**Hand-over after visit: joint reducer for rental robots**

The customer rents out palletising and machine-tending robots, built to its own drawings. It needs a speed reducer for the heavy joints, 5,000 a year. Renters crash the arms and hit the emergency stop often. Units come back worn, and the firm's own workshop overhauls them with ordinary pullers and presses.

**Duty**
- Ratio 153. Output 784 Nm at 15 rpm, 1,960 Nm at starting, 3,920 Nm in an emergency stop.
- The arm has no other bearing at this joint: 2,156 Nm of tilt and 7,840 N of thrust.
- Backlash at most 1.5 arcminutes. Life 5,000 hours at rated load.
- Dusty halls with coolant mist. No grease may reach the motor.

**Room**
- At most 250 mm across, 95 mm from rear face to output face, and 30 mm more into the motor adapter.
- At most 16 kg, so that one fitter can handle it.
- Cables run outside the joint.

**Fixed interfaces**
- Base: 190 mm bore, sixteen M8 bolts on a 206 mm circle.
- Arm: 160 mm bore needing 10 mm of pilot, and a 62 mm spigot. Twelve M8 on 142 mm in three groups, six M10 on 110 mm in three pairs, one 8 mm dowel. Its flat face closes the output side.
- Motor: 2 kW servo, 22 mm shaft, 6 mm key. Its adapter carries a 35 x 47 x 7 seal.

**Price**
About €900 each.

**Our works**
We turn, mill, cut gears, broach, grind, harden, press, weld and cut sheet. Foundries, forges, moulders, platers and bearing makers supply us. We have no form grinder; contractors do.

## Design

## What the joint must survive

The motor turns at 15 x 153 = 2,295 rpm, where 2 kW gives 8.3 Nm. Rated output needs 784 / 153 = 5.1 Nm, or 6.4 Nm at an assumed 80 % efficiency. The emergency stop, at five times rated torque, sizes the parts. Backlash and length decide the layout.

## Getting 153 to 1 with little backlash

**1. Two stages, with a cycloidal stage last.** A planetary last stage has to fit inside the 190 mm bore, so its ring's pitch radius is about 85 mm. With a sun of 30 mm radius, two meshes with 0.05 mm of play each give 0.1 / (85 + 30) rad, or 3 arcminutes. That is too much.

A single cycloidal stage would make the discs orbit at motor speed, 3.8 times faster than here. Bearings good for 6,300 hours would then last about 1,650 at the same load.

So a 10-tooth pinion drives three 38-tooth gears, and their cranks move discs inside 40 pins: 1 + 40 x 38 / 10 = 153. Play in the gears is divided by 40 at the output.

**2. Forty pins on a 152 mm circle, 1.5 mm throw.** The throw must stay below 76 / 40 = 1.9 mm, where the lobes meet in a cusp. The pins are 5.996 mm across in 6.000 mm grooves, so they roll. Grades of 0.001 mm set each unit's play.

**3. Two opposed discs.** A single disc would put the whole rotating crank force on the bearings. Opposed discs reduce it to a couple. Each is 12 mm thick with 39 lobes. The crank bores lie a quarter lobe from a root, so the second disc is the first turned over: one forging and one grinding set-up, which suits the price.

**4. Three cranks.** Each disc carries 392 Nm. A crank's roller set sees 392 / (3 x 0.042) = 3.1 kN from the output and 9.8 / (3 x 0.0015) = 2.2 kN from the drive. That is 5.3 kN at the worst angle and about 27 kN in an emergency stop, against a static rating of 34 kN. Two cranks would reach about 40 kN.

## Carrying the arm

**5. Two angular contact bearings, 140 x 175 x 16, back to back.** They stand either side of the pins. At 40 degrees their load centres lie 24.3 + 16 + 2 x 78.75 x tan 40° = 172 mm apart, so tilt puts 12.5 kN on each. Facing the other way, the centres would be 92 mm apart and the load 23 kN. A ground spacer behind the rear inner ring sets the preload.

**6. Carrier and rear plate joined by three posts through the discs.** The disc windows clear the posts by 2 mm, which is the throw plus 0.5. Six M10 class 12.9 screws at 73 Nm pull about 46 kN each. Friction at 0.15 holds 6 x 46 x 0.15 x 0.053 = 2.2 kNm, against the plate's half share of 1.96 kNm. With the tilt's 12.5 kN, the joint needs up to 1,960 / 53 + 12.5 = 49 kN of grip and has 6 x 46 x 0.15 = 41 kN, so it could slip onto its dowels: it needs more clamping, or dowels calculated for the rest. Three 8 mm dowels locate the joint. The screws clamp only 9 mm of plate, so they get thread locker.

**7. Gears in pockets in the output face.** The seal and the arm's pilot already need this depth of carrier. A separate chamber adds 9 mm of gear and 1 mm of room each side, which makes 95 mm before it has a cover. Solid iron in place of the pockets adds 1.3 kg, and a 5 mm steel cover 0.8 kg, which uses up the mass allowance. The price of the pockets is a 3 mm wall under the seal's track.

## Keeping the cranks free of play

**8. Tapered bearings, 30203, with lightly pressed cups.** Torque reverses at each stop, and a loose cup would cross its seat. Ground shims centre each crank at the front and set its preload at the rear.

**9. Gears on tight splines.** There is 0.01 mm of grip on the flanks, and a circlip on each side.

## Keeping grease in and the motor dry

**10. Solid centre, blind pinion.** No cables pass through, so the pinion takes the centre. Its 35 mm shank runs in the adapter's seal, and its blind bore keeps grease from the motor. A 160 x 180 x 10 lip seal closes the output, and an O-ring the base. The arm's face and the motor adapter close the rest. There are no cables or hoses in the unit.

## Making 5,000 a year

- **Housing, carrier, rear plate:** ductile iron, sand cast and machined. Castings near their final form suit the price better than parts cut from steel blanks. One broach stroke cuts all forty pin grooves, which avoids contract grinding; the bearing seats must be wider than the grooves to let it through.
- **Carrier and plate:** dowelled, line-bored and ground together.
- **Discs:** 100Cr6, forged, milled, hardened and ground. A contractor grinds the lobes from the finished bores.
- **Pins:** 100Cr6, cold headed, hardened and ground.
- **Cranks, gears, pinion:** 16MnCr5, turned, hobbed, carburised and ground. Crank and pinion need necks where the hob runs out.
- **Washers and shims:** C45, stamped and ground. **Spacer:** C45, laser cut and ground.
- **Bought:** bearings, roller sets, circlips, screws, dowels and seals.

## Assembly

1. Build the disc set: discs with dimples outward, roller sets, cranks, thrust washers, cones.
2. Put the graded spacer and rear main bearing on the rear plate.
3. Stand the carrier posts up. Fit dowels, front shims, cups and front main bearing.
4. Lower the housing on, then the disc set, with a jig in the cranks' timing holes.
5. Slide in the forty pins.
6. Fit the rear plate and its screws.
7. Press in the rear cups until end play is just gone. Fit the picked shims and circlips.
8. Turn over. Fit the lip seal, inner circlips, gears and outer circlips, then the O-ring.
9. At the robot, key the pinion to the motor and push it into mesh from the rear.

For overhaul, the gears come off from the output side. Three M6 threads push the plate off its dowels, which have pulling threads. Notches in its collar admit a puller behind the main bearing. Four M8 threads push the housing off the base. The front main bearing's inner ring sits against a full shoulder, where no puller reaches, so three more M6 threads run through the carrier from the output face to the ring. At the tightest fit, about 0.06 mm, the ring holds with some 6 kN. That is 2 kN a screw, and an M6 of class 8.8 bears 11 kN. The threads are 22.7 mm long and the seat 15 mm, so screws of 40 mm, threaded up to the head, push the ring right off. In service the ring overlaps the threads' inner ends by only 0.25 mm, so grease may seep in, and the arm's face with its sealant closes the outer ones.

## Check against the brief

| Target | Verdict |
|---|---|
| Ratio 153 | Met |
| 784 Nm at 15 rpm | Motor has 8.3 Nm for about 6.4; to be tested |
| 1,960 Nm starting | Needs 12.8 Nm plus losses, so it relies on the servo's short-time peak; to be tested |
| 3,920 Nm stop | Roller sets and plate screws hold the torque alone by calculation, the screws with only 12 % to spare, and perhaps not with the tilt added (see 6). Tapered bearings take 3.11 x 5 = 15.6 kN plus up to about 4 kN from the discs' couple, against about 19 kN static: slightly too much, so they need a wider series, for which the 11 mm of spare length leaves room; the rest of the load path to be tested |
| Tilt and thrust | Not shown: 12.5 kN a bearing from tilt, with 7.8 kN of thrust, must be set against the bearing maker's ratings; to be tested |
| Backlash 1.5 arcmin | 0.95 estimated; to be tested |
| 5,000 hours | Roller sets estimated at 6,300, tapered and main bearings not counted, so their lives must first be worked out; to be tested |
| 250 mm across | Met, 222 |
| 95 mm long, 30 behind | Met, 84 and 24.5 |
| 16 kg | 13 to 14 estimated; to be weighed |
| 10 mm pilot | Met, 10.5 past its lead-in, which leaves 0.5 between arm and housing |
| Base, arm and motor interfaces | Met: 190 pilot, sixteen holes for M8 on 206; 160 pilot, 62 spigot, twelve M8 on 142, six M10 on 110, one 8 mm dowel hole; 22 bore, 6 keyway, 35 shank |
| Dust, mist, dry motor | Sealed as in 10; to be tested |
| Overhaul with ordinary tools | Provided for: three M6 screws push off the front main bearing's inner ring at about 2 kN each, and the rest has its own means; to be tried |
| €900 | Not costed: castings, bearings and lobe grinding have yet to be priced; iron castings, broached grooves and one disc design serve it |

Trade-offs I accept:
- Backlash depends on the contractor's lobe grinding.
- Carrier and plate stay a numbered pair. Their crank seats must lie within 0.02 mm, near the limit of our boring head, so every pair is measured.
- The arm seals on a land only 2.2 mm wide outside each gear pocket, and 2 mm outside the three threads for the front main bearing, so that joint needs sealant.
- The motor's bearings carry the pinion, so its shaft's run-out, up to 0.04 mm on an ordinary servo, grows towards the teeth. Whether their play takes it must still be checked.

design.py (build123d, millimetres) builds the pieces and their assembly, and ends with product, the parts list, where each made piece names the folder of its shop programs. Its other words: bodies: what moves as one, the first standing still; joins: how the copies of a body hold; joints: a tree, each at 0 in the pose drawn; loops: pins that close a linkage; couples: gears, screws, belts and cables; order: each copy with the way it comes from, and how far; show: about six seconds of the product at work; stands: false if it is held, hung or bolted down; mounted: what a wall, door or bench holds; hosted: borne by the machine named in part_of; part_of: the larger machine; carries: the load of its use; yearly: how many are made in a year; spec: the ratings, loads, sizes and flows of such a product; tolerances: datums, sizes and fits that matter, by piece.

FILE: design.py
"""RV-80E-153: a two-stage cycloidal reducer for a robot joint, 784 N m, ratio 153."""
import math

from build123d import *


# Heights count from the rear face.
LENGTH = 84
EDGE = 0.5
LEAD_IN = 1
DRILL_POINT = 140
PITCH = {6: 1, 8: 1.25, 10: 1.5}

# Ratings
RATED_TORQUE, START_TORQUE = 784, 1960  # N m; an emergency stop may reach five times the rated torque
RATED_RPM = 15
TILT = 2156  # N m
THRUST = 7840  # N
MOTOR_WATTS = 2000  # the robot builder's servo
# Backlash at the output: spur mesh 0.32, splines 0, rollers 0.16, lobes 0.35, one pin grade 0.12; 0.95 arcmin in all.

CARRIER_TURN = 38.5
CRANK_TURN = 326
CLIP_TURNS = (173, 163, 262)

# First stage
MODULE = 1.75
PRESSURE_ANGLE = 20
GEAR_TEETH = 38
PINION_TEETH = 10
SHIFT = 0.5  # plus on the pinion, minus on the gears
BACKLASH = 0.03  # off each wheel's teeth at least; as hobbed, a mesh has 0.11 to 0.145 of play, and the quench takes 0.02 back
CRANKS = 3
CRANK_R = MODULE * (GEAR_TEETH + PINION_TEETH) / 2

# Second stage
PINS = 40
LOBES = PINS - 1
PIN_R = 76
PIN_GROOVE_D = 6
PIN_D = PIN_GROOVE_D - 0.004  # free to roll in its groove; grades in steps of 0.001 set the play of each unit
PIN_L = 24
PIN_EDGE = 0.4  # on the pins' ends and the grooves' mouths
THROW = 1.5
LOBE_SHIFT, LOBE_OFFSET = 0.07, 0.04  # relief: 0.03 at tips and roots, 0.003 on the flanks
LOBE_PHASE = 90 / LOBES  # a root lies a quarter lobe from a crank bore, so the second disc is the first turned over
DISC_T = 12
DISC_PLAY = 0.1
DISC_EDGE = 0.3
DISC_HOLE = 32
MARK_D, MARK_R = 4, 21.5  # a dimple in one face; the two discs go in with their dimples outward
WINDOW_GAP = THROW + 0.5
RATIO = 1 + PINS * GEAR_TEETH / PINION_TEETH
MOTOR_TORQUE = MOTOR_WATTS / (RATED_RPM * RATIO * math.tau / 60)

# Main bearings
MAIN_BORE, MAIN_D, MAIN_W, MAIN_OUTER_W = 140, 175, 16, 14
MAIN_BALLS, MAIN_BALL_D = 40, 10
LIP_BORE, LIP_T = 148, 1.5  # the outer ring's lip, which stands still over the pins' ends
MAIN_NOSE_D, MAIN_NOSE_L = 145, 2.5  # the inner ring's nose guides the discs, and clears the pins
MAIN_SEAT, HOUSING_SEAT = MAIN_BORE + 0.02, MAIN_D - 0.02  # m5 and M6
SPACER_D, SPACER_T = 152, 1  # for bearings of full width; grades of 0.9 to 1.7 in steps of 0.01 give 0.05 of preload
SPACER_BORE = MAIN_BORE + 0.5
PLATE_RIM = 4  # the rear plate's collar behind the spacer, which takes the tilt and the pull
NOTCH_D, NOTCH_R = 18, 79.5  # three notches in the collar let a puller behind spacer and inner ring

# Housing
FLANGE_D, FLANGE_Z, FLANGE_TOP = 222, 21, 36
RIM_D, RIM_Z = 221, 31
PILOT_D, PILOT_TOP = 190, 47  # h7 pilot for the robot's casting, on both sides of the flange
BARREL_D, HOUSING_TOP = 189, 72.5
HOUSING_Z = 7
BOLT_R, BOLTS, BOLT_HOLE, BOLT_SINK = 103, 16, 9, 10.8  # M8 bolts on PCD 206
LIFT_M, LIFT_ANGLES = 10, (101.25, 281.25)  # two of the bolt holes take lifting eyes
JACK_M, JACKS = 8, 4  # jacking holes
BAND_Z, BAND_W = PLATE_RIM + SPACER_T + MAIN_W, 2 * DISC_T + 3 * DISC_PLAY
BAND_TOP = BAND_Z + BAND_W
BAND_BORE = 152.6
O_RING_CORD, O_GROOVE_D, O_GROOVE_Z, O_GROOVE_W = 3.55, 184.4, 12, 4.8  # ISO 3601 groove
SEAL_D = 180
SEAL_W = 10
SEAL_OVERSIZE = 0.35  # of its rubber rim
SEAL_Z = HOUSING_TOP - SEAL_W
SEAL_RIB_PAIRS, SEAL_RIB_TURN, SEAL_RIB_SPREAD = 18, 9.5, 1.1

# Carrier
OUTPUT_D = 160  # h7 pilot for the robot's arm, and the seal's track
SHOULDER_Z = BAND_TOP + MAIN_W
CARRIER_Z = BAND_TOP + 1
POCKET_D, POCKET_EDGE = 69, 0.3
POCKET_Z = 65
UNDERCUT_D, UNDERCUT_TOP = 70, 76  # the pocket's wall steps back round the gear
SPIGOT_D, SPIGOT_Z, SPIGOT_LEAD = 62, 75, 2.5  # H7 inner pilot
NOSE_D = 49
CENTRE_BORE = 36
LAND = 180 / CRANKS
OUTER_M, OUTER_R, OUTER_ANGLES = 8, 71, (-21, -9, 9, 21)  # PCD 142
INNER_M, INNER_R, INNER_ANGLES = 10, 55, (-10, 10)  # PCD 110
OUTER_DEPTH, INNER_DEPTH = 13, 16
LOCATOR_D, LOCATOR_R = 8, 64  # H7, for an ISO 8734 dowel
LOCATOR_DEPTH = 12
SINK = 1  # a hole's mouth is this much wider
FREE_M, FREE_R, FREE_ANGLE = 6, 73.5, 30  # jacking threads from the output face push the front main bearing's inner ring off its seat
POST_IN, POST_OUT, POST_CORNER = 29, 63, 8
POST_HALF_IN, POST_FLARE = 2, 38  # half width at the inner side, and the angle of the flanks

# Rear plate and its fastening. Plate and carrier are dowelled, line-bored and ground as one, and stay a pair.
PLATE_T = BAND_Z - 1
SCREW_M, SCREW_L, SCREW_R, SCREW_ANGLES = 10, 30, 53, (-12, 12)  # class 12.9, at 73 N m with thread locker
SCREW_HOLE, HEAD_BORE, HEAD_DEPTH, SCREW_DEPTH = 11, 18, 11, 23
DOWEL_HOLE, DOWEL_L, DOWEL_DEPTH = 8, 30, 12  # H7, with a flat floor on which the dowel stops
DOWEL_D = DOWEL_HOLE + 0.01  # m6; a drop of the screws' thread locker keeps it on its floor
DOWEL_RADII = (38, 38, 41)  # the odd one lets the plate on only as it was bored
PUSH_M, PUSH_R = 6, 60  # jacking threads over the posts push the plate off its dowels
PULL_M, PULL_DEPTH = 5, 8  # the dowel's thread for a puller

# Crank bearings
TAPER_BORE, TAPER_D, TAPER_W, CONE_W, CUP_W = 17, 40, 13.25, 12, 11  # 30203
CUP_SEAT = TAPER_D - 0.02  # N6: a light press, so that no cup crosses its seat when the torque reverses
CUP_BAND, CUP_POSITION = [-0.008, 0.008], 0.02  # the limits of N6, and the zone of each line-bored axis
CUP_SHOULDER_D = 34  # the front cup's shim lies on a shoulder of the carrier
TAPER_ROLLERS = 15
WASHER_D, WASHER_BORE, WASHER_T = 38, 18, 1
SHIM_D, SHIM_BORE = TAPER_D - 2 * EDGE, 28  # its rim clears the corner of the seat
SHIM_T = 1.2  # grades of 0.7 to 1.4 in steps of 0.01: the front one centres the crank on the discs, the rear one gives 0.02 of preload
BORE_CLIP_T, BORE_GROOVE_D, BORE_GROOVE_W = 1.75, 42.5, 1.85  # DIN 472 40
ECCENTRIC_D, ROLLER_D, ROLLER_L, ROLLERS = 28, 7, 10, 14  # 34 kN dynamic and static: over 6000 h for the six, and 27 kN in an emergency stop
ROLLER_PLAY, CAGE_W = 0.002, DISC_T  # the rollers are graded to each eccentric and bore
DISC_BORE = ECCENTRIC_D + 2 * ROLLER_D
FRONT_CONE_Z, REAR_CONE_Z = BAND_TOP + WASHER_T, BAND_Z - WASHER_T
FRONT_SHIM_Z = FRONT_CONE_Z + TAPER_W
CUP_SHOULDER_Z = FRONT_SHIM_Z + SHIM_T
REAR_CLIP_Z = REAR_CONE_Z - TAPER_W - SHIM_T
REAR_GROOVE_Z = REAR_CLIP_Z - BORE_CLIP_T  # the circlip bears on its groove's outer flank

# Spur gear
GEAR_D, GEAR_TOP, TIP_EDGE = 68, 75, 0.4
GEAR_W = 9
GEAR_Z = GEAR_TOP - GEAR_W
RECESS_D, RECESS_FLOOR_D, RECESS_DEPTH = 31, 28, 2
TICK_W, TICK_DEPTH = 1, 0.2
HUB_TICK, RIM_TICK, RIM_TICK_ANGLE = (10, 13.5), (25.5, 29), -8.5 * 360 / GEAR_TEETH

# Crankshaft
JOURNAL_D = TAPER_BORE + 0.01  # m5
CRANK_Z, CRANK_TOP = REAR_CONE_Z - CONE_W, 76.5
JOURNAL_TOP = FRONT_CONE_Z + CONE_W - LEAD_IN
MIDDLE_Z = BAND_Z + BAND_W / 2
NECK_D, NECK_W = 22, 1.5  # wheel run-out between the eccentrics
SPLINE_MODULE, SPLINE_TEETH, SPLINE_SHIFT, SPLINE_D = 1.25, 10, 0.8, 15  # 15 x 10 x 1.25, 20 degrees
SPLINE_GRIP, SPLINE_BORE, SPLINE_ROOT = 0.01, 12.5, 15.4  # tight on the flanks: each gear is gauged to its crank, and pushed on between two circlips
SPLINE_EDGE = 0.3
JOURNAL_FILLET, RELIEF_FILLET = 0.5, 1.5
SPLINE_RELIEF_D = 11.2  # the hob runs out over this neck
# The hob's last marks, 2.5 long in the front journal's end, are left off
CLIP_T, GROOVE_D, GROOVE_W, GROOVE_LAND = 1, 14.3, 1.1, 1.1  # DIN 471 15
HUB_Z, HUB_TOP = GEAR_Z + RECESS_DEPTH, GEAR_TOP - RECESS_DEPTH
SPLINE_Z = HUB_Z - GROOVE_W - GROOVE_LAND
CENTRE_PILOT, CENTRE_D, CENTRE_MOUTH, CENTRE_DEPTH = 2, 4.25, 6.3, 5  # DIN 332 B 2 x 6.3
DOT_D, DOT_R, DOT_DEPTH = 1.2, 4.5, 0.5
TIMING_D, TIMING_R, TIMING_DEPTH = 3, 5.5, 4  # H7, in the rear end: it clocks the eccentrics, the spline and the assembly jig

PINION_L, PINION_D, PINION_FACE = 100, 22.4, 10.5
STAND_OUT = 24.5  # of the shank, behind the rear face
SHANK_D, SHANK_L = 35, 39  # h8; the motor adapter's DIN 3760 35 x 47 x 7 seal runs on it
SEAL_LAND_Z = 12  # hard from here on
WAIST_D, WAIST_Z, WAIST_TOP = 26, 43.5, 69  # it passes through the discs
MOTOR_BORE, MOTOR_DEPTH = 22, 34  # H7, for a 22 mm servo shaft; blind, so that no grease reaches the motor
KEY_W, KEY_TO, KEY_L = 6, 13.8, 30  # DIN 6885 6 x 6
SET_M, SET_L, SET_Z = 6, 6, 7  # set screw opposite the key, on the dry side of the seal
PINION_RELIEF_D, PINION_RELIEF_L = 14.5, 15  # the hob runs out over this neck
CHIP_ROOM_D = 28  # run-out for the keyway

UP = (Align.CENTER, Align.CENTER, Align.MIN)
DOWN = (Align.CENTER, Align.CENTER, Align.MAX)


def polar(r, angle):
    return r * math.cos(math.radians(angle)), r * math.sin(math.radians(angle))


def turned(spot, angle):
    c, s = polar(1, angle)
    return spot[0] * c - spot[1] * s, spot[0] * s + spot[1] * c


def on_lands(r, angles):
    """A pattern of holes, repeated on each land between two cranks."""
    return [polar(r, LAND + k * 360 / CRANKS + a) for k in range(CRANKS) for a in angles]


CRANK_SPOTS = [polar(CRANK_R, k * 360 / CRANKS) for k in range(CRANKS)]
OUTER_SPOTS, INNER_SPOTS = on_lands(OUTER_R, OUTER_ANGLES), on_lands(INNER_R, INNER_ANGLES)
LOCATOR_SPOT = polar(LOCATOR_R, -LAND)
FREE_SPOTS = on_lands(FREE_R, (FREE_ANGLE,))
SCREW_SPOTS, PUSH_SPOTS, NOTCH_SPOTS = on_lands(SCREW_R, SCREW_ANGLES), on_lands(PUSH_R, (0,)), on_lands(NOTCH_R, (0,))
DOWEL_SPOTS = [polar(r, LAND + k * 360 / CRANKS) for k, r in enumerate(DOWEL_RADII)]
MARK_SPOT = polar(MARK_R, LAND)
BOLT_ANGLES = [(k + 0.5) * 360 / BOLTS for k in range(BOLTS)]
BOLT_SPOTS = [polar(BOLT_R, a) for a in BOLT_ANGLES if a not in LIFT_ANGLES]
LIFT_SPOTS = [polar(BOLT_R, a) for a in LIFT_ANGLES]
JACK_SPOTS = [polar(BOLT_R, (k + 0.5) * 360 / JACKS) for k in range(JACKS)]

# Timing: the pins and the pinion stand where the discs and the gears need them.
PIN_TURN = (LOBES * (CARRIER_TURN + LOBE_PHASE) + CRANK_TURN) / PINS % (360 / PINS)
PIN_SPOTS = [polar(PIN_R, PIN_TURN + k * 360 / PINS) for k in range(PINS)]
ROOT_PIN = round((CRANK_TURN - PIN_TURN) * PINS / 360) % PINS + 1  # the pin that lies deepest in the front disc
PINION_TURN = CARRIER_TURN + (180 - (CRANK_TURN - CARRIER_TURN - 180) * GEAR_TEETH) / PINION_TEETH


def half_section(points):
    """A closed outline of (radius, height), ready to revolve."""
    with BuildSketch(Plane.XZ) as sketch:
        with BuildLine():
            Polyline(*points, close=True)
        make_face()
    return sketch.sketch


def circles(part, radius):
    return part.edges().filter_by(GeomType.CIRCLE).filter_by(lambda e: abs(e.radius - radius) < 0.001)


def point_length(d, angle=DRILL_POINT):
    return d / 2 / math.tan(math.radians(angle / 2))


def drilled_depth(m, depth):
    """How deep the tap drill goes under a thread of that depth."""
    return depth + 2.5 * PITCH[m]


def tap_drill(m):
    return round(m - PITCH[m] + 0.01, 1)


def reamer_drill(d):
    return round(d - 0.2, 1)


def blind_hole(d, depth, drill, drilled, angle=DRILL_POINT):
    """A tapped or reamed hole under z = 0: mouth, full size, and the drill's end."""
    with BuildPart(mode=Mode.PRIVATE) as hole:
        revolve(half_section([(0, 0), ((d + SINK) / 2, 0), (d / 2, -SINK / 2), (d / 2, -depth), (drill / 2, -depth),
                              (drill / 2, -drilled), (0, -drilled - point_length(drill, angle))]), Axis.Z)
    return hole.part


def tapped_hole(m, depth):
    return blind_hole(m, depth, tap_drill(m), drilled_depth(m, depth))


def reamed_hole(d, depth):
    return blind_hole(d, depth, reamer_drill(d), depth + 1)


def involute_flank(module, teeth, shift, tip_d, thinning, root_d=None):
    """One flank of the tooth on +X, from root to tip: the hob's fillet (none if root_d is given) and the involute."""
    alpha, pitch_r = math.radians(PRESSURE_ANGLE), module * teeth / 2
    base_r = pitch_r * math.cos(alpha)
    half = module * (math.pi / 4 + shift * math.tan(alpha)) - thinning / 2
    fillet_points = []
    if root_d is None:
        corner = 0.25 * module
        sunk = (1.25 - shift) * module - corner
        across = half + sunk * math.tan(alpha) + corner / math.cos(alpha)
        for k in range(7):
            lean = (math.pi / 2 - alpha) * k / 6
            along = sunk * math.tan(lean)
            cut = (pitch_r - sunk - corner * math.cos(lean), -along - corner * math.sin(lean))
            fillet_points.append(turned(cut, math.degrees((across + along) / pitch_r)))
    start_r = math.hypot(*fillet_points[-1]) if fillet_points else root_d / 2
    roll_0, roll_1 = (math.sqrt(max((r / base_r) ** 2 - 1, 0)) for r in (start_r, tip_d / 2))
    rolls = [roll_0 + (roll_1 - roll_0) * k / 6 for k in range(7)]
    flank = [polar(base_r * math.hypot(1, t), math.degrees(half / pitch_r + math.tan(alpha) - alpha - t + math.atan(t))) for t in rolls]
    return fillet_points[:-1] + flank[:1] if fillet_points else [], flank


def toothed(module, teeth, shift, tip_d, thinning, root_d=None, turn=0):
    """The outline of an involute wheel, with a tooth at the angle turn."""
    curves = [c for c in involute_flank(module, teeth, shift, tip_d, thinning, root_d) if c]
    foot, tip = curves[0][0], curves[-1][-1]
    with BuildSketch() as sketch:
        with BuildLine():
            for k in range(teeth):
                a = turn + k * 360 / teeth
                for curve in curves:
                    Spline(*[turned(p, a) for p in curve])
                    Spline(*[turned((x, -y), a) for x, y in curve])
                RadiusArc(turned((tip[0], -tip[1]), a), turned(tip, a), -tip_d / 2)
                RadiusArc(turned(foot, a), turned((foot[0], -foot[1]), a + 360 / teeth), -math.hypot(*foot))
        make_face()
    return sketch.sketch


def hub_spline():
    """The gear's splined bore; one of the gear's own teeth points along +X into it."""
    return toothed(SPLINE_MODULE, SPLINE_TEETH, SPLINE_SHIFT, SPLINE_ROOT, 0, SPLINE_BORE, 180 / SPLINE_TEETH)


def lobe_point(u):
    """The disc's rim at u lobes from a root: a shortened epicycloid, set in as far as a pin reaches from its groove's wall."""
    t, r = 2 * math.pi * u / LOBES, PIN_R - LOBE_SHIFT
    x, y = r * math.cos(t) - THROW * math.cos(PINS * t), r * math.sin(t) - THROW * math.sin(PINS * t)
    nx, ny = r * math.cos(t) - THROW * PINS * math.cos(PINS * t), r * math.sin(t) - THROW * PINS * math.sin(PINS * t)
    inward = (PIN_D - PIN_GROOVE_D / 2 - LOBE_OFFSET) / math.hypot(nx, ny)
    return turned((x - inward * nx, y - inward * ny), LOBE_PHASE)


def lobe_steps(count):
    """Places along one lobe, closer together at the roots, where the rim turns fastest."""
    return [k / count - 0.13 * math.sin(2 * math.pi * k / count) for k in range(count + 1)]


def post_outline(gap=0):
    """One post, on +X, grown by gap."""
    flare = math.tan(math.radians(POST_FLARE))
    with BuildSketch() as sketch:
        Polygon((POST_IN, -POST_HALF_IN - POST_CORNER / 2), (POST_OUT, -POST_HALF_IN - POST_CORNER / 2 - (POST_OUT - POST_IN) * flare),
                (POST_OUT + 1, 0), (POST_OUT, POST_HALF_IN + POST_CORNER / 2 + (POST_OUT - POST_IN) * flare), (POST_IN, POST_HALF_IN + POST_CORNER / 2), align=None)
        Circle(POST_OUT, mode=Mode.INTERSECT)
        fillet([v for v in sketch.vertices() if abs(v.Y) > 1], POST_CORNER)
        if gap:
            offset(amount=gap)
    return sketch.sketch


def housing_outside():
    """The housing's outer side as (radius, height), from the rear face to the mouth."""
    pilot, flange, rim, barrel, groove = PILOT_D / 2, FLANGE_D / 2, RIM_D / 2, BARREL_D / 2, O_GROOVE_D / 2
    return [(pilot - LEAD_IN, HOUSING_Z), (pilot, HOUSING_Z + LEAD_IN), (pilot, O_GROOVE_Z), (groove, O_GROOVE_Z),
            (groove, O_GROOVE_Z + O_GROOVE_W), (pilot, O_GROOVE_Z + O_GROOVE_W), (pilot, FLANGE_Z),
            (flange - EDGE, FLANGE_Z), (flange, FLANGE_Z + EDGE), (flange, RIM_Z - EDGE), (rim, RIM_Z),
            (rim, FLANGE_TOP - EDGE), (rim - EDGE, FLANGE_TOP), (pilot, FLANGE_TOP), (pilot, PILOT_TOP), (barrel, PILOT_TOP + EDGE),
            (barrel, HOUSING_TOP - LEAD_IN), (barrel - LEAD_IN, HOUSING_TOP)]


def housing_inside():
    """The housing's bore as (radius, height), from the mouth to the rear face."""
    seal, seat, band = SEAL_D / 2, HOUSING_SEAT / 2, BAND_BORE / 2
    return [(seal + LEAD_IN, HOUSING_TOP), (seal, HOUSING_TOP - LEAD_IN), (seal, SEAL_Z), (seat + EDGE, SEAL_Z), (seat, SEAL_Z - EDGE),
            (seat, BAND_TOP), (band, BAND_TOP), (band, BAND_Z), (seat, BAND_Z), (seat, HOUSING_Z + EDGE), (seat + EDGE, HOUSING_Z)]


def make_housing():
    with BuildPart() as part:
        revolve(half_section(housing_outside() + housing_inside()), Axis.Z)
        # One broach cuts all the pin grooves, which a form grinder would finish; the seats are ground true to them
        with BuildSketch(Plane.XY.offset(BAND_Z)):  # grooves for the ring pins
            with Locations(*PIN_SPOTS):
                Circle(PIN_GROOVE_D / 2)
        extrude(amount=BAND_W, mode=Mode.SUBTRACT)
        with Locations(*[Location((x, y, z), (over, 0, 0)) for z, over in ((BAND_TOP, 0), (BAND_Z, 180)) for x, y in PIN_SPOTS]):
            Cone(PIN_GROOVE_D / 2 - PIN_EDGE, PIN_GROOVE_D / 2 + PIN_EDGE, 2 * PIN_EDGE, align=DOWN, mode=Mode.SUBTRACT)
        for spots, d, mouth in ((BOLT_SPOTS, BOLT_HOLE, BOLT_SINK), (LIFT_SPOTS, LIFT_M, LIFT_M + SINK), (JACK_SPOTS, JACK_M, JACK_M + SINK)):
            with Locations(*[(x, y, FLANGE_TOP) for x, y in spots]):
                Cylinder(d / 2, FLANGE_TOP - FLANGE_Z, align=DOWN, mode=Mode.SUBTRACT)
                Cone(d / 2, mouth / 2, (mouth - d) / 2, align=DOWN, mode=Mode.SUBTRACT)
    return part.part


def crank_bore(z0, wall):
    """A seat for a cup, which goes in at z0; wall is the rest of the bore as (radius, height)."""
    with BuildPart(mode=Mode.PRIVATE) as bore:
        revolve(half_section([(0, z0), (CUP_SEAT / 2 + EDGE, z0), (CUP_SEAT / 2, z0 + EDGE), *wall, (0, wall[-1][1])]), Axis.Z)
    return bore.part


def make_carrier():
    seat, track, spigot = MAIN_SEAT / 2, OUTPUT_D / 2, SPIGOT_D / 2
    bore = crank_bore(CARRIER_Z, [(CUP_SEAT / 2, CUP_SHOULDER_Z), (CUP_SHOULDER_D / 2, CUP_SHOULDER_Z), (CUP_SHOULDER_D / 2, POCKET_Z)])
    outer_hole, inner_hole, screw_hole = tapped_hole(OUTER_M, OUTER_DEPTH), tapped_hole(INNER_M, INNER_DEPTH), tapped_hole(SCREW_M, SCREW_DEPTH)
    locator_hole, dowel_hole = reamed_hole(LOCATOR_D, LOCATOR_DEPTH), blind_hole(DOWEL_HOLE, DOWEL_DEPTH - EDGE, reamer_drill(DOWEL_HOLE), DOWEL_DEPTH, 180)
    post = post_outline()
    with BuildPart() as part:
        revolve(half_section([(CENTRE_BORE / 2, CARRIER_Z), (seat - LEAD_IN, CARRIER_Z), (seat, CARRIER_Z + LEAD_IN), (seat, SHOULDER_Z),
                              (track - EDGE, SHOULDER_Z), (track, SHOULDER_Z + EDGE), (track, LENGTH - LEAD_IN), (track - LEAD_IN, LENGTH),
                              (spigot + EDGE, LENGTH), (spigot, LENGTH - SPIGOT_LEAD), (spigot, SPIGOT_Z), (NOSE_D / 2, SPIGOT_Z),
                              (NOSE_D / 2, POCKET_Z), (CENTRE_BORE / 2, POCKET_Z)]), Axis.Z)
        with BuildSketch(Plane.XY.offset(PLATE_T)):  # posts, which pass through the discs
            with PolarLocations(0, CRANKS, LAND):
                add(post)
        extrude(amount=CARRIER_Z - PLATE_T)
        with Locations(*[(x, y, POCKET_Z) for x, y in CRANK_SPOTS]):
            Cylinder(POCKET_D / 2, LENGTH - POCKET_Z, align=UP, mode=Mode.SUBTRACT)
            Cylinder(UNDERCUT_D / 2, UNDERCUT_TOP - POCKET_Z, align=UP, mode=Mode.SUBTRACT)
        with Locations(*[(x, y, LENGTH) for x, y in CRANK_SPOTS]):
            Cone(POCKET_D / 2, POCKET_D / 2 + POCKET_EDGE, POCKET_EDGE, align=DOWN, mode=Mode.SUBTRACT)
        with Locations(*CRANK_SPOTS):
            add(bore, mode=Mode.SUBTRACT)
        with Locations(*[(x, y, LENGTH) for x, y in FREE_SPOTS]):  # they come out in the shoulder, clear of the ground seat
            CounterSinkHole(FREE_M / 2, (FREE_M + SINK) / 2, counter_sink_angle=90)
        for spots, hole in ((OUTER_SPOTS, outer_hole), (INNER_SPOTS, inner_hole), ([LOCATOR_SPOT], locator_hole)):
            with Locations(*[(x, y, LENGTH) for x, y in spots]):
                add(hole, mode=Mode.SUBTRACT)
        for spots, hole in ((SCREW_SPOTS, screw_hole), (DOWEL_SPOTS, dowel_hole)):
            with Locations(*[Location((x, y, PLATE_T), (180, 0, 0)) for x, y in spots]):
                add(hole, mode=Mode.SUBTRACT)
    return part.part


def make_rear_plate():
    seat, rim, centre = MAIN_SEAT / 2, SPACER_D / 2, CENTRE_BORE / 2
    cup, groove, groove_top = CUP_SEAT / 2, BORE_GROOVE_D / 2, REAR_GROOVE_Z + BORE_GROOVE_W
    bore = crank_bore(0, [(cup, REAR_GROOVE_Z), (groove, REAR_GROOVE_Z), (groove, groove_top), (cup, groove_top), (cup, PLATE_T)])
    with BuildPart() as part:
        revolve(half_section([(centre + EDGE, 0), (rim - EDGE, 0), (rim, EDGE), (rim, PLATE_RIM), (seat, PLATE_RIM), (seat, PLATE_T - LEAD_IN),
                              (seat - LEAD_IN, PLATE_T), (centre, PLATE_T), (centre, EDGE)]), Axis.Z)
        with Locations(*CRANK_SPOTS):
            add(bore, mode=Mode.SUBTRACT)
        with Locations(*[Location((x, y, 0), (180, 0, 0)) for x, y in SCREW_SPOTS]):
            CounterBoreHole(SCREW_HOLE / 2, HEAD_BORE / 2, HEAD_DEPTH)
        for spots, d in ((DOWEL_SPOTS, DOWEL_HOLE), (PUSH_SPOTS, PUSH_M)):
            with Locations(*[Location((x, y, 0), (180, 0, 0)) for x, y in spots]):
                CounterSinkHole(d / 2, (d + SINK) / 2, counter_sink_angle=90)
        with Locations(*[(x, y, PLATE_T) for x, y in DOWEL_SPOTS]):
            Cone(DOWEL_HOLE / 2, (DOWEL_HOLE + SINK) / 2, SINK / 2, align=DOWN, mode=Mode.SUBTRACT)
        with Locations(*NOTCH_SPOTS):
            Cylinder(NOTCH_D / 2, PLATE_RIM, align=UP, mode=Mode.SUBTRACT)
    return part.part


def make_cycloid_disc():
    # After the quench, a contract grinder finishes the lobes from the ground bores: the shop has no form grinder
    window = post_outline(WINDOW_GAP)
    with BuildPart() as part:
        with BuildSketch():
            with BuildLine():
                for k in range(LOBES):
                    Spline(*[lobe_point(k + u) for u in lobe_steps(24)])
            make_face()
            Circle(DISC_HOLE / 2, mode=Mode.SUBTRACT)
            with Locations(*CRANK_SPOTS):
                Circle(DISC_BORE / 2, mode=Mode.SUBTRACT)
            with PolarLocations(0, CRANKS, LAND):
                add(window, mode=Mode.SUBTRACT)
        extrude(amount=DISC_T)
        faces = part.faces().filter_by(Plane.XY)
        chamfer([*circles(part, DISC_BORE / 2), *[edge for face in faces for edge in face.outer_wire().edges()]], DISC_EDGE)
        with Locations((*MARK_SPOT, DISC_T)):
            Cone(0, MARK_D / 2, MARK_D / 2, align=DOWN, mode=Mode.SUBTRACT)
    return part.part


def centre_hole():
    """A 60 degree centre under z = 0, with a 120 degree mouth that guards it."""
    guard = point_length(CENTRE_MOUTH - CENTRE_D, 120)
    cone = guard + point_length(CENTRE_D - CENTRE_PILOT, 60)
    with BuildPart(mode=Mode.PRIVATE) as hole:
        revolve(half_section([(0, 0), (CENTRE_MOUTH / 2, 0), (CENTRE_D / 2, -guard), (CENTRE_PILOT / 2, -cone),
                              (CENTRE_PILOT / 2, point_length(CENTRE_PILOT, 118) - CENTRE_DEPTH), (0, -CENTRE_DEPTH)]), Axis.Z)
    return hole.part


def make_crankshaft():
    journal, relief, tip, groove = (d / 2 for d in (JOURNAL_D, SPLINE_RELIEF_D, SPLINE_D, GROOVE_D))
    spline, centre = toothed(SPLINE_MODULE, SPLINE_TEETH, SPLINE_SHIFT, SPLINE_D + 0.2, -SPLINE_GRIP, turn=180 / SPLINE_TEETH), centre_hole()
    timing_hole = blind_hole(TIMING_D, TIMING_DEPTH, reamer_drill(TIMING_D), TIMING_DEPTH + 1, 118)
    with BuildPart() as part:
        revolve(half_section([(0, CRANK_Z), (journal - EDGE, CRANK_Z), (journal, CRANK_Z + EDGE), (journal, JOURNAL_TOP - EDGE), (journal - EDGE, JOURNAL_TOP),
                              (relief, JOURNAL_TOP), (relief, SPLINE_Z), (tip, SPLINE_Z), (tip, HUB_Z - GROOVE_W), (groove, HUB_Z - GROOVE_W), (groove, HUB_Z), (tip, HUB_Z),
                              (tip, HUB_TOP), (groove, HUB_TOP), (groove, HUB_TOP + GROOVE_W), (tip, HUB_TOP + GROOVE_W),
                              (tip, CRANK_TOP - SPLINE_EDGE), (tip - SPLINE_EDGE, CRANK_TOP), (0, CRANK_TOP)]), Axis.Z)
        fillet(circles(part, relief).sort_by(Axis.Z)[0], RELIEF_FILLET)
        with Locations((0, 0, MIDDLE_Z)):
            Cylinder(NECK_D / 2, NECK_W)
        with Locations((THROW, 0, BAND_TOP)):  # the two eccentrics, opposed
            Cylinder(ECCENTRIC_D / 2, (BAND_W - NECK_W) / 2, align=DOWN)
        with Locations((-THROW, 0, BAND_Z)):
            Cylinder(ECCENTRIC_D / 2, (BAND_W - NECK_W) / 2, align=UP)
        chamfer(circles(part, ECCENTRIC_D / 2).filter_by(lambda e: abs(e.arc_center.Z - MIDDLE_Z) > NECK_W), EDGE)
        fillet(circles(part, journal).filter_by_position(Axis.Z, BAND_Z - EDGE, BAND_TOP + EDGE), JOURNAL_FILLET)
        with BuildSketch(Plane.XY.offset(SPLINE_Z)):
            Circle(SPLINE_D)
            add(spline, mode=Mode.SUBTRACT)
        extrude(amount=CRANK_TOP - SPLINE_Z, mode=Mode.SUBTRACT)
        with Locations((0, 0, CRANK_TOP), Location((0, 0, CRANK_Z), (180, 0, 0))):
            add(centre, mode=Mode.SUBTRACT)
        with Locations((DOT_R, 0, CRANK_TOP)):  # timing dot, on the side of the front eccentric
            Cylinder(DOT_D / 2, DOT_DEPTH, align=DOWN, mode=Mode.SUBTRACT)
        with Locations(Location((TIMING_R, 0, CRANK_Z), (180, 0, 0))):
            add(timing_hole, mode=Mode.SUBTRACT)
    return part.part


def recess_wall():
    """The wall of a gear's recess as (radius, depth), from under its chamfer to its floor."""
    return [(RECESS_D / 2 - EDGE, EDGE), (RECESS_D / 2 - EDGE, RECESS_DEPTH - LEAD_IN), (RECESS_FLOOR_D / 2, RECESS_DEPTH)]


def make_spur_gear():
    teeth, bore, tip, floor = toothed(MODULE, GEAR_TEETH, -SHIFT, GEAR_D, BACKLASH), hub_spline(), GEAR_D / 2, GEAR_W - RECESS_DEPTH
    with BuildPart() as part:
        extrude(teeth, GEAR_W)
        for z, way in ((0, 1), (GEAR_W, -1)):  # the tips are chamfered, so that the pinion slides into mesh
            revolve(half_section([(tip - TIP_EDGE, z), (tip + TIP_EDGE, z), (tip + TIP_EDGE, z + 2 * way * TIP_EDGE)]), Axis.Z, mode=Mode.SUBTRACT)
        recess = [(0, 0), (RECESS_D / 2, 0), *recess_wall(), (0, RECESS_DEPTH)]
        revolve(half_section([(r, GEAR_W - depth) for r, depth in recess]), Axis.Z, mode=Mode.SUBTRACT)
        revolve(half_section(recess), Axis.Z, mode=Mode.SUBTRACT)  # the same recess behind
        extrude(bore, GEAR_W, mode=Mode.SUBTRACT)
        for (r0, r1), angle, z in ((HUB_TICK, 0, floor), (RIM_TICK, RIM_TICK_ANGLE, GEAR_W)):  # timing ticks
            with BuildSketch(Plane.XY.offset(z)):
                with PolarLocations((r0 + r1) / 2, 1, angle):
                    SlotOverall(r1 - r0, TICK_W)
            extrude(amount=-TICK_DEPTH, mode=Mode.SUBTRACT)
    return part.part


def make_input_pinion():
    shank, waist, relief, tip, bore, room = (d / 2 for d in (SHANK_D, WAIST_D, PINION_RELIEF_D, PINION_D, MOTOR_BORE, CHIP_ROOM_D))
    teeth, teeth_z, centre = toothed(MODULE, PINION_TEETH, SHIFT, PINION_D + 0.1, BACKLASH), PINION_L - PINION_FACE, centre_hole()
    with BuildPart() as part:
        revolve(half_section([(bore + EDGE, 0), (shank - EDGE, 0), (shank, EDGE), (shank, SHANK_L), (waist, WAIST_Z), (waist, WAIST_TOP),
                              (relief, teeth_z - PINION_RELIEF_L), (relief, teeth_z), (tip, teeth_z), (tip, PINION_L - EDGE), (tip - EDGE, PINION_L), (0, PINION_L),
                              (0, MOTOR_DEPTH), (room, MOTOR_DEPTH), (room, KEY_L), (bore, KEY_L), (bore, EDGE)]), Axis.Z)
        with BuildSketch(Plane.XY.offset(teeth_z)):
            Circle(PINION_D)
            add(teeth, mode=Mode.SUBTRACT)
        extrude(amount=PINION_FACE, mode=Mode.SUBTRACT)
        Box(KEY_TO, KEY_W, KEY_L, align=(Align.MIN, Align.CENTER, Align.MIN), mode=Mode.SUBTRACT)
        with Locations(Location((-shank, 0, SET_Z), (0, -90, 0))):
            CounterSinkHole(SET_M / 2, (SET_M + SINK) / 2, shank, counter_sink_angle=90)
        with Locations((0, 0, PINION_L)):
            add(centre, mode=Mode.SUBTRACT)
    return part.part


def make_ring_pin():
    with BuildPart() as part:
        Cylinder(PIN_D / 2, PIN_L, align=UP)
        chamfer(part.edges().filter_by(GeomType.CIRCLE), PIN_EDGE)
    return part.part


def flat_ring(bore, d, t):
    with BuildPart() as part:
        with BuildSketch():
            Circle(d / 2)
            Circle(bore / 2, mode=Mode.SUBTRACT)
        extrude(amount=t)
    return part.part


def make_thrust_washer():
    return flat_ring(WASHER_BORE, WASHER_D, WASHER_T)


def make_preload_spacer():  # ground to the grade that preloads the main bearings
    return flat_ring(SPACER_BORE, SPACER_D, SPACER_T)


def make_shim():  # ground to the grade that places a crank, or preloads its bearings
    return flat_ring(SHIM_BORE, SHIM_D, SHIM_T)


# Bought parts

BALL_R, BALL_Z = (MAIN_BORE + MAIN_D) / 4, MAIN_W / 2


def raceway(clear):
    with BuildSketch(Plane.XZ) as sketch:
        with Locations((BALL_R, BALL_Z)):
            Circle(MAIN_BALL_D / 2 + clear)
    return sketch.sketch


def make_main_outer_ring():  # its back face lies on z = 0, against the pin band; its lip keeps the pins in
    d, lip = MAIN_D / 2, LIP_BORE / 2
    with BuildPart() as part:
        revolve(half_section([(lip, LIP_T), (lip, EDGE), (lip + EDGE, 0), (d - LEAD_IN, 0), (d, LEAD_IN), (d, MAIN_OUTER_W - EDGE), (d - EDGE, MAIN_OUTER_W),
                              (BALL_R + 5.5, MAIN_OUTER_W), (BALL_R + 4.7, BALL_Z + 1), (BALL_R + 1.5, BALL_Z), (BALL_R + 1.5, LIP_T)]), Axis.Z)
        revolve(raceway(0.02), Axis.Z, mode=Mode.SUBTRACT)
    return part.part


def make_main_inner_ring():  # with balls and cage; its nose lies on z = 0
    bore, nose = MAIN_BORE / 2, MAIN_NOSE_D / 2
    with BuildPart() as part:
        revolve(half_section([(bore + EDGE, 0), (nose - EDGE, 0), (nose, EDGE), (nose, MAIN_NOSE_L), (BALL_R - 4.2, MAIN_NOSE_L), (BALL_R - 4.2, BALL_Z),
                              (BALL_R - 2, BALL_Z), (BALL_R - 2, MAIN_W), (bore + LEAD_IN, MAIN_W), (bore, MAIN_W - LEAD_IN), (bore, EDGE)]), Axis.Z)
        revolve(raceway(-0.15), Axis.Z, mode=Mode.SUBTRACT)
        revolve(half_section([(BALL_R - 2.5, 2.5), (BALL_R - 1.5, 2.5), (BALL_R + 2.5, MAIN_OUTER_W), (BALL_R + 1.5, MAIN_OUTER_W)]), Axis.Z)
        with Locations((0, 0, BALL_Z)), PolarLocations(BALL_R, MAIN_BALLS, 180 / MAIN_BALLS):
            Sphere(MAIN_BALL_D / 2, rotation=(0, 90, 0))
    return part.part


CUP_ANGLE, CUP_MOUTH = 13, 18.2  # the raceway's slope, and its radius at the wide end


def cup_radius(z):
    return CUP_MOUTH - (z - TAPER_W + CUP_W) * math.tan(math.radians(CUP_ANGLE))


def make_taper_cup():  # the cone's back face lies on z = 0
    d, z = TAPER_D / 2, TAPER_W - CUP_W
    with BuildPart() as part:
        revolve(half_section([(cup_radius(z), z), (d - 0.3, z), (d, z + 0.3), (d, TAPER_W - EDGE), (d - EDGE, TAPER_W), (cup_radius(TAPER_W), TAPER_W)]), Axis.Z)
    return part.part


def make_taper_cone():  # with rollers and cage
    bore, big, long, taper, z = TAPER_BORE / 2, 2.7, 8, 2, 2.6
    lean = CUP_ANGLE - taper
    r = cup_radius(z + big * math.sin(math.radians(lean))) - big * math.cos(math.radians(lean)) - 0.02
    with BuildPart() as part:
        revolve(half_section([(bore + EDGE, 0), (13.8, 0), (13.8, 1.8), (12.8, 1.8), (11.4, 10.4), (12, 10.4), (12, CONE_W),
                              (bore + EDGE, CONE_W), (bore, CONE_W - EDGE), (bore, EDGE)]), Axis.Z)
        revolve(half_section([(15.9, 1.5), (16.6, 1.5), (14.6, 11.8), (13.9, 11.8)]), Axis.Z)
        with PolarLocations(r, TAPER_ROLLERS, 180 / TAPER_ROLLERS), Locations(Location((0, 0, z), (0, -lean, 0))):
            Cone(big, big - long * math.tan(math.radians(taper)), long, align=UP)
    return part.part


def make_roller_set():  # crowned rollers in a steel cage, without rings
    r, rim = (ECCENTRIC_D + ROLLER_D) / 2, (CAGE_W - ROLLER_L) / 2 - 0.1
    inner, bar, outer = r - 2.5, r + 1.3, r + 2.5
    with BuildPart() as part:
        revolve(half_section([(inner, 0), (outer, 0), (outer, CAGE_W), (inner, CAGE_W), (inner, CAGE_W - rim), (bar, CAGE_W - rim), (bar, rim), (inner, rim)]), Axis.Z)
        with Locations((0, 0, CAGE_W / 2)), PolarLocations(r, ROLLERS):
            Cylinder(ROLLER_D / 2 - ROLLER_PLAY / 4, ROLLER_L)
    return part.part


def make_gear_circlip():  # DIN 471 15 x 1, open toward +X
    bore, back, lug, eye, ear = GROOVE_D / 2, 2.2, 3.6, 1.7, 17
    with BuildPart() as part:
        with BuildSketch() as sketch:
            with Locations((-0.4, 0)):
                Circle(bore + back - 0.4)
            with BuildLine():
                Polyline(polar(bore + lug, -1.8 * ear), polar(bore, -2.6 * ear), polar(bore, 2.6 * ear), polar(bore + lug, 1.8 * ear))
                RadiusArc(polar(bore + lug, 1.8 * ear), polar(bore + lug, -1.8 * ear), bore + lug)
            make_face()
            fillet([v for v in sketch.vertices() if math.hypot(v.X, v.Y) > bore + 0.5], 1.2)
            Circle(bore, mode=Mode.SUBTRACT)
            Polygon((0, 0), polar(2 * bore, -4.5), polar(2 * bore, 4.5), align=None, mode=Mode.SUBTRACT)
            with Locations(polar(bore + 0.55 * lug, ear), polar(bore + 0.55 * lug, -ear)):
                Circle(eye / 2, mode=Mode.SUBTRACT)
        extrude(amount=CLIP_T)
    return part.part


def make_bore_circlip():  # DIN 472 40 x 1.75, open toward +X
    rim, back, lug, eye, ear = BORE_GROOVE_D / 2, 3.9, 5.8, 2.5, 22
    with BuildPart() as part:
        with BuildSketch():
            Circle(rim)
            with Locations((0.8, 0)):
                Circle(rim - back + 0.8, mode=Mode.SUBTRACT)
            eyes = polar(rim - 0.55 * lug, ear), polar(rim - 0.55 * lug, -ear)
            with Locations(*eyes):
                Circle(0.45 * lug)
            Polygon((0, 0), polar(2 * rim, 7 - ear), polar(2 * rim, ear - 7), align=None, mode=Mode.SUBTRACT)
            with Locations(*eyes):
                Circle(eye / 2, mode=Mode.SUBTRACT)
        extrude(amount=BORE_CLIP_T)
    return part.part


def make_lip_seal():  # DIN 3760 AS 160 x 180 x 10: the open side faces the grease
    shaft, d, top, squeeze, face = OUTPUT_D / 2, SEAL_D / 2, SEAL_W, 0.3, 0.6
    rim, rib_from, rib_to = d + SEAL_OVERSIZE / 2, shaft + 3.8, shaft + 7.2
    with BuildPart() as part:
        revolve(half_section([(d - 0.3, 0), (rim, 1), (rim, top - 1.4), (d - 1, top - 0.2), (rib_to + 0.3, top - 0.2), (rib_to, top - face), (rib_from, top - face),
                              (rib_from - 0.3, top - 0.2), (shaft + 2.2, top - 0.2), (shaft + 1.6, top - 1.2), (shaft, top - 0.6), (shaft, top - 1.2),
                              (shaft + 1.4, top - 2.8), (shaft + 1.4, 5), (shaft - squeeze, 2.6), (shaft + 1, 1.2), (shaft + 3.4, 1.2), (shaft + 3.4, 4),
                              (shaft + 2.8, 5), (shaft + 3, top - 2.6), (d - 2, top - 2.6), (d - 2, 0)]), Axis.Z)
        with BuildSketch(Plane.XZ):  # garter spring
            with Locations((shaft + 3.2, 2.7)):
                Circle(1)
        revolve(axis=Axis.Z)
        with BuildSketch(Plane.XY.offset(top - face)):
            for side in (-1, 1):
                with PolarLocations((rib_from + rib_to) / 2, SEAL_RIB_PAIRS, side * SEAL_RIB_SPREAD):
                    Rectangle(rib_to - rib_from + 0.8, 1.2)
        extrude(amount=face)
    return part.part


def make_o_ring():  # stretched 1 % into its groove
    with BuildPart() as part:
        Torus((O_GROOVE_D + O_RING_CORD) / 2, O_RING_CORD / 2)
    return part.part


def make_cap_screw():
    with BuildPart() as part:
        Cylinder(SCREW_M / 2, SCREW_L, align=DOWN)
        Cylinder(0.8 * SCREW_M, SCREW_M, align=UP)
        ends = part.edges().filter_by(GeomType.CIRCLE).sort_by(Axis.Z)
        chamfer([ends[0], ends[-1]], 0.6)
        with BuildSketch(Plane.XY.offset(SCREW_M)):
            RegularPolygon(0.4 * SCREW_M, 6, major_radius=False)
        extrude(amount=-0.55 * SCREW_M, mode=Mode.SUBTRACT)
    return part.part


def make_set_screw():  # its top face lies on z = 0
    with BuildPart() as part:
        Cylinder(SET_M / 2, SET_L, align=DOWN)
        chamfer(part.edges().filter_by(GeomType.CIRCLE).sort_by(Axis.Z)[0], 0.6)
        with BuildSketch():
            RegularPolygon(SET_M / 4, 6, major_radius=False)
        extrude(amount=-0.4 * SET_M, mode=Mode.SUBTRACT)
    return part.part


def make_dowel():  # its thread faces the rear
    with BuildPart() as part:
        Cylinder(DOWEL_D / 2, DOWEL_L, align=UP)
        chamfer(part.edges().filter_by(GeomType.CIRCLE), 0.8)
        Cylinder(PULL_M / 2, PULL_DEPTH, align=UP, mode=Mode.SUBTRACT)
    return part.part


def point(spot, z):
    """A point in the assembly, whose lowest face is the pinion's end."""
    return [*spot, STAND_OUT + z]


def at(spot, z, turn=0, over=False):
    """A place in the assembly; over turns the piece upside down."""
    return Pos(*point(spot, z)) * Rot(0, 0, turn) * Rot(180 * over, 0, 0)


def plus(a, b):
    return a[0] + b[0], a[1] + b[1]

AXIS = (0, 0)
CRANK_AXES = [turned(p, CARRIER_TURN) for p in CRANK_SPOTS]
FRONT_THROW, REAR_THROW = polar(THROW, CRANK_TURN), polar(-THROW, CRANK_TURN)

if __name__ == "__main__":
    crankshaft, gear, disc, pin = make_crankshaft(), make_spur_gear(), make_cycloid_disc(), make_ring_pin()
    outer_ring, inner_ring, cup, cone, rollers = make_main_outer_ring(), make_main_inner_ring(), make_taper_cup(), make_taper_cone(), make_roller_set()
    washer, shim, gear_clip, bore_clip, screw, dowel = make_thrust_washer(), make_shim(), make_gear_circlip(), make_bore_circlip(), make_cap_screw(), make_dowel()
    assembly = Compound(children=[
        at(AXIS, 0) * make_housing(),  # Housing-1
        at(AXIS, 0, CARRIER_TURN) * make_carrier(),  # Carrier-1
        at(AXIS, 0, CARRIER_TURN) * make_rear_plate(),  # Rear plate-1
        at(FRONT_THROW, BAND_TOP - DISC_PLAY - DISC_T, CARRIER_TURN) * disc,  # Cycloid disc-1
        at(REAR_THROW, BAND_Z + DISC_PLAY + DISC_T, CARRIER_TURN, True) * disc,  # Cycloid disc-2
        *[at(p, MIDDLE_Z - PIN_L / 2) * pin for p in PIN_SPOTS],  # Ring pin
        *[at(p, 0, CRANK_TURN) * crankshaft for p in CRANK_AXES],  # Crankshaft
        *[at(p, GEAR_Z, CRANK_TURN) * gear for p in CRANK_AXES],  # Spur gear
        at(AXIS, -STAND_OUT, PINION_TURN) * make_input_pinion(),  # Input pinion-1
        at(polar(-MOTOR_BORE / 2 - SET_L, PINION_TURN), SET_Z - STAND_OUT, PINION_TURN) * Rot(0, -90, 0) * make_set_screw(),  # Set screw-1
        *[at(AXIS, z, 0, z == BAND_Z) * outer_ring for z in (BAND_TOP, BAND_Z)],  # Main outer ring
        *[at(AXIS, z, 0, z == BAND_Z) * inner_ring for z in (BAND_TOP, BAND_Z)],  # Main inner ring
        at(AXIS, PLATE_RIM) * make_preload_spacer(),  # Preload spacer-1
        *[at(p, z, 0, z == REAR_CONE_Z) * cup for z in (FRONT_CONE_Z, REAR_CONE_Z) for p in CRANK_AXES],  # Taper cup
        *[at(p, z, 0, z == REAR_CONE_Z) * cone for z in (FRONT_CONE_Z, REAR_CONE_Z) for p in CRANK_AXES],  # Taper cone
        *[at(plus(p, e), z - CAGE_W / 2) * rollers for e, z in ((FRONT_THROW, MIDDLE_Z + BAND_W / 4), (REAR_THROW, MIDDLE_Z - BAND_W / 4)) for p in CRANK_AXES],  # Roller set
        *[at(p, z) * washer for z in (BAND_TOP, REAR_CONE_Z) for p in CRANK_AXES],  # Thrust washer
        *[at(p, z) * shim for z in (FRONT_SHIM_Z, REAR_CLIP_Z) for p in CRANK_AXES],  # Shim
        *[at(p, REAR_GROOVE_Z, CARRIER_TURN + k * 360 / CRANKS) * bore_clip for k, p in enumerate(CRANK_AXES)],  # Bore circlip
        *[at(p, z, turn) * gear_clip for z in (HUB_TOP, HUB_Z - CLIP_T) for p, turn in zip(CRANK_AXES, CLIP_TURNS)],  # Gear circlip
        *[at(turned(p, CARRIER_TURN), HEAD_DEPTH, 0, True) * screw for p in SCREW_SPOTS],  # Cap screw
        *[at(turned(p, CARRIER_TURN), PLATE_T + DOWEL_DEPTH - DOWEL_L) * dowel for p in DOWEL_SPOTS],  # Dowel
        at(AXIS, SEAL_Z, SEAL_RIB_TURN) * make_lip_seal(),  # Lip seal-1
        at(AXIS, O_GROOVE_Z + O_GROOVE_W / 2) * make_o_ring(),  # O-ring-1
    ])


def copies(name, *numbers):
    return [f"{name}-{n}" for n in numbers]


def made(folder, material, finish="steel"):
    return {"folder": folder, "material": material, "finish": finish}


def bought(name, finish="steel", **more):
    return {"bought": name, "finish": finish, **more}


def pair_half(seat_z, cup_z):
    """Carrier or rear plate: its cup seats are placed, as one pattern, from the joint face and the main bearing's seat."""
    return {"datums": [[*polar(SCREW_R, LAND), PLATE_T], [MAIN_SEAT / 2, 0, seat_z]],
            "features": [{"at": [*p, cup_z], "d": CUP_SEAT, "size": CUP_BAND, "position": CUP_POSITION, "ra": 0.8} for p in CRANK_SPOTS]}


Z = [0, 0, 1]
FRONT, REAR = [0, 0, 1], [0, 0, -1]
ARM = 500  # a side load this far out gives the rated tilt
THREE, REAR_THREE, SIX = (1, 2, 3), (4, 5, 6), range(1, 7)
MAIN_BEARING = f"angular contact ball bearing {MAIN_BORE} x {MAIN_D} x {MAIN_W}, 40 degrees, outer ring with lip"
TAPER_BEARING = f"tapered roller bearing 30203, {TAPER_BORE} x {TAPER_D} x {TAPER_W}"

product = {
    "name": "RV-80E-153 cycloidal joint reducer",
    "yearly": 5000,
    "part_of": "industrial robot joint, with its servo motor",
    "pieces": {
        "Housing": made("housing", "ductile iron"),
        "Carrier": {**made("carrier", "ductile iron"), "threads": [{"male": False, "d": SCREW_M, "pitch": PITCH[SCREW_M], "from": [*p, PLATE_T], "to": [*p, PLATE_T + SCREW_DEPTH]} for p in SCREW_SPOTS]},
        "Rear plate": made("rear_plate", "ductile iron"),
        "Cycloid disc": made("cycloid_disc", "bearing steel 100Cr6"),
        "Ring pin": made("ring_pin", "bearing steel 100Cr6"),
        "Crankshaft": made("crankshaft", "case-hardening steel 16MnCr5", "#6e7072 steel"),
        "Spur gear": made("spur_gear", "case-hardening steel 16MnCr5"),
        "Input pinion": {**made("input_pinion", "case-hardening steel 16MnCr5", "blackened steel"),
                         "threads": [{"male": False, "d": SET_M, "pitch": PITCH[SET_M], "from": [-SHANK_D / 2, 0, SET_Z], "to": [-MOTOR_BORE / 2, 0, SET_Z]}]},
        "Thrust washer": made("thrust_washer", "steel C45"),
        "Preload spacer": made("preload_spacer", "steel C45"),
        "Shim": made("shim", "steel C45"),
        # The main bearings and roller sets are a bearing maker's reducer series, not ISO sizes
        "Main outer ring": bought(MAIN_BEARING, material="bearing steel 100Cr6"),
        "Main inner ring": bought(MAIN_BEARING, material="bearing steel 100Cr6"),
        "Taper cup": bought(TAPER_BEARING, material="bearing steel 100Cr6"),
        "Taper cone": bought(TAPER_BEARING, material="bearing steel 100Cr6"),
        "Roller set": bought(f"cylindrical roller and cage bearing {ECCENTRIC_D} x {DISC_BORE} x {CAGE_W}, {ROLLERS} graded rollers {ROLLER_D} x {ROLLER_L}", material="bearing steel 100Cr6"),
        "Bore circlip": bought("circlip DIN 472 40 x 1.75", "blackened steel", material="spring steel", flexible=True),
        "Gear circlip": bought("circlip DIN 471 15 x 1", "blackened steel", material="spring steel", flexible=True),
        "Cap screw": bought(f"ISO4762 M{SCREW_M}x{SCREW_L}", "blackened steel"),
        "Set screw": bought(f"ISO4026 M{SET_M}x{SET_L}", "blackened steel"),
        "Dowel": bought(f"hardened pull dowel pin ISO 8735 {DOWEL_HOLE} m6 x {DOWEL_L}, with air flat", material="bearing steel 100Cr6"),
        "Lip seal": bought("rotary shaft lip seal DIN 3760 AS 160 x 180 x 10 NBR", "black rubber", material="rubber NBR", grams=90),
        "O-ring": bought("O-ring 182.5 x 3.55 NBR", "black rubber", material="rubber NBR"),
    },
    "bodies": {
        "housing": ["Housing-1"],
        "carrier": ["Carrier-1", "Rear plate-1", "Preload spacer-1", *copies("Main inner ring", 1, 2), *copies("Taper cup", *SIX), *copies("Shim", *SIX),
                    *copies("Bore circlip", *THREE), *copies("Cap screw", *SIX), *copies("Dowel", *THREE)],
        **{f"crank {n}": [f"Crankshaft-{n}", f"Spur gear-{n}", *[c for name in ("Taper cone", "Roller set", "Thrust washer", "Gear circlip") for c in copies(name, n, n + 3)]] for n in THREE},
        "front disc": ["Cycloid disc-1"],
        "rear disc": ["Cycloid disc-2"],
        "pinion": ["Input pinion-1", "Set screw-1"],
    },
    "joins": [
        *[[f"Main outer ring-{n}", "Housing-1", "press"] for n in (1, 2)],
        ["Main inner ring-1", "Carrier-1", "press"], ["Main inner ring-2", "Rear plate-1", "press"],
        *[[f"Taper cone-{n}", f"Crankshaft-{(n - 1) % 3 + 1}", "press"] for n in SIX],
        *[[f"Taper cup-{n}", "Carrier-1" if n in THREE else "Rear plate-1", "press"] for n in SIX],
        *[[f"Dowel-{n}", piece, "press"] for n in THREE for piece in ("Carrier-1", "Rear plate-1")],
        *[[f"Bore circlip-{n}", "Rear plate-1", "snap"] for n in THREE],
        *[[f"Gear circlip-{n}", f"Crankshaft-{(n - 1) % 3 + 1}", "snap"] for n in SIX],
        ["Lip seal-1", "Housing-1", "press"],
    ],
    "joints": [
        {"name": "output", "type": "hinge", "on": "housing", "moves": "carrier", "at": point(AXIS, MIDDLE_Z), "axis": Z},
        {"name": "input", "type": "hinge", "on": "housing", "moves": "pinion", "at": point(AXIS, SET_Z - STAND_OUT), "axis": Z, "hosted": True},
        *[{"name": f"crank {n}", "type": "hinge", "on": "carrier", "moves": f"crank {n}", "at": point(p, MIDDLE_Z), "axis": Z} for n, p in zip(THREE, CRANK_AXES)],
        {"name": "front disc", "type": "hinge", "on": "crank 1", "moves": "front disc", "at": point(plus(CRANK_AXES[0], FRONT_THROW), MIDDLE_Z + BAND_W / 4), "axis": Z},
        {"name": "rear disc", "type": "hinge", "on": "crank 1", "moves": "rear disc", "at": point(plus(CRANK_AXES[0], REAR_THROW), MIDDLE_Z - BAND_W / 4), "axis": Z},
    ],
    "loops": [{"between": [body, f"crank {n}"], "at": point(plus(CRANK_AXES[n - 1], throw), z), "axis": Z}
              for body, throw, z in (("front disc", FRONT_THROW, MIDDLE_Z + BAND_W / 4), ("rear disc", REAR_THROW, MIDDLE_Z - BAND_W / 4)) for n in (2, 3)],
    "couples": [
        *[{"follows": f"crank {n}", "drive": "input", "ratio": -PINS / RATIO, "between": [f"Spur gear-{n}", "Input pinion-1"]} for n in THREE],
        {"follows": "output", "drive": "crank 1", "ratio": -1 / PINS, "between": ["Cycloid disc-1", f"Ring pin-{ROOT_PIN}"]},
    ],
    "order": [
        {"group": "disc set", "steps": [
            {"put": ["Cycloid disc-1"]},
            {"put": copies("Roller set", *THREE), "from": FRONT, "travel": 15},
            {"put": copies("Crankshaft", *THREE), "from": REAR, "travel": 50},
            {"put": ["Cycloid disc-2"], "from": REAR, "travel": 30},
            {"put": copies("Roller set", *REAR_THREE), "from": REAR, "travel": 30},
            {"put": copies("Thrust washer", *THREE), "from": FRONT, "travel": 35},
            {"put": copies("Taper cone", *THREE), "from": FRONT, "travel": 35},
            {"put": copies("Thrust washer", *REAR_THREE), "from": REAR, "travel": 20},
            {"put": copies("Taper cone", *REAR_THREE), "from": REAR, "travel": 20}]},
        # Band, bearings and carrier are gauged first, and the spacer's grade follows from their lengths.
        {"group": "rear plate", "steps": [
            {"put": ["Rear plate-1"]},
            {"put": ["Preload spacer-1"], "from": FRONT, "travel": 25},
            {"put": ["Main inner ring-2", "Main outer ring-2"], "from": FRONT, "travel": 25}]},
        {"put": ["Carrier-1"]},
        {"put": copies("Dowel", *THREE), "from": REAR, "travel": 20},
        # Each front shim is picked for the gauged heights of its tapered bearing and the front main bearing.
        {"put": copies("Shim", *THREE), "from": REAR, "travel": 45},
        {"put": copies("Taper cup", *THREE), "from": REAR, "travel": 45},
        {"put": ["Main inner ring-1", "Main outer ring-1"], "from": REAR, "travel": 45},
        {"put": ["Housing-1"], "from": REAR, "travel": 60},
        # A jig with a pin in each crank's timing hole holds the cranks upright and in phase, and the lobes true to the grooves, until the ring pins are in.
        {"put": ["@disc set"], "from": REAR, "travel": 75},
        {"put": copies("Ring pin", *range(1, PINS + 1)), "from": REAR, "travel": 40},
        {"put": ["@rear plate"], "from": REAR, "travel": 30},
        {"put": copies("Cap screw", *SIX), "from": REAR, "travel": 45},
        # The rear cups are pressed in, with the cranks turning, until their end play is just gone.
        {"put": copies("Taper cup", *REAR_THREE), "from": REAR, "travel": 25},
        # Each rear shim is picked for the gauged gap between cup and groove; a mandrel presses it home while the circlip springs in.
        {"put": copies("Shim", *REAR_THREE), "from": REAR, "travel": 15},
        {"put": copies("Bore circlip", *THREE), "from": REAR, "travel": 15},
        {"put": ["Lip seal-1"], "from": FRONT, "travel": 25},
        {"put": copies("Gear circlip", *REAR_THREE), "from": FRONT, "travel": 25},
        {"put": copies("Spur gear", *THREE), "from": FRONT, "travel": 25},
        {"put": copies("Gear circlip", *THREE), "from": FRONT, "travel": 15},
        {"put": ["O-ring-1"], "from": REAR, "travel": 20},
        {"put": ["Input pinion-1"], "from": REAR, "travel": 80},
        {"put": ["Set screw-1"], "from": [*polar(-1, PINION_TURN), 0], "travel": 10},
    ],
    # Carrier and rear plate are screwed together; one stroke reams each dowel hole through both, and one bores both seats of a crank.
    "tolerances": {
        "Carrier": pair_half(CARRIER_Z + MAIN_W / 2, FRONT_SHIM_Z - CUP_W / 2),
        "Rear plate": pair_half(PLATE_T - MAIN_W / 2, REAR_CONE_Z - CUP_W / 2),
        "together": [["Carrier", "Rear plate"]],
    },
    "stands": False,
    "mounted": ["Housing-1"],
    "carries": [{"on": ["Carrier-1"], "newtons": THRUST}],
    "spec": {
        "size": [FLANGE_D, FLANGE_D, LENGTH + STAND_OUT],  # the frame, and the pinion's shank behind it
        "grams": 13100,
        "mates": [["Housing-1", f"PCD {2 * BOLT_R}"], ["Carrier-1", f"PCD {2 * OUTER_R}"], ["Carrier-1", f"PCD {2 * INNER_R}"]],
        "loads": [{"joint": "output", "newton_metres": START_TORQUE}, {"on": "Carrier-1", "newtons": THRUST, "way": REAR, "at": point(AXIS, LENGTH)},
                  {"on": "Carrier-1", "newtons": 1000 * TILT / ARM, "way": [1, 0, 0], "at": point(AXIS, MIDDLE_Z + ARM)}],
        "work": [{"drive": "input", "by": "motor", "out": "output", "travel": 360 / RATIO, "newtons": 1000 * RATED_TORQUE, "rated": 1000 * MOTOR_TORQUE}],
    },
    "show": [{"move": {"input": 360 * RATIO / PINS}, "seconds": 3, "steady": True}, {"move": {"input": 60 * RATIO}, "seconds": 3}],
}
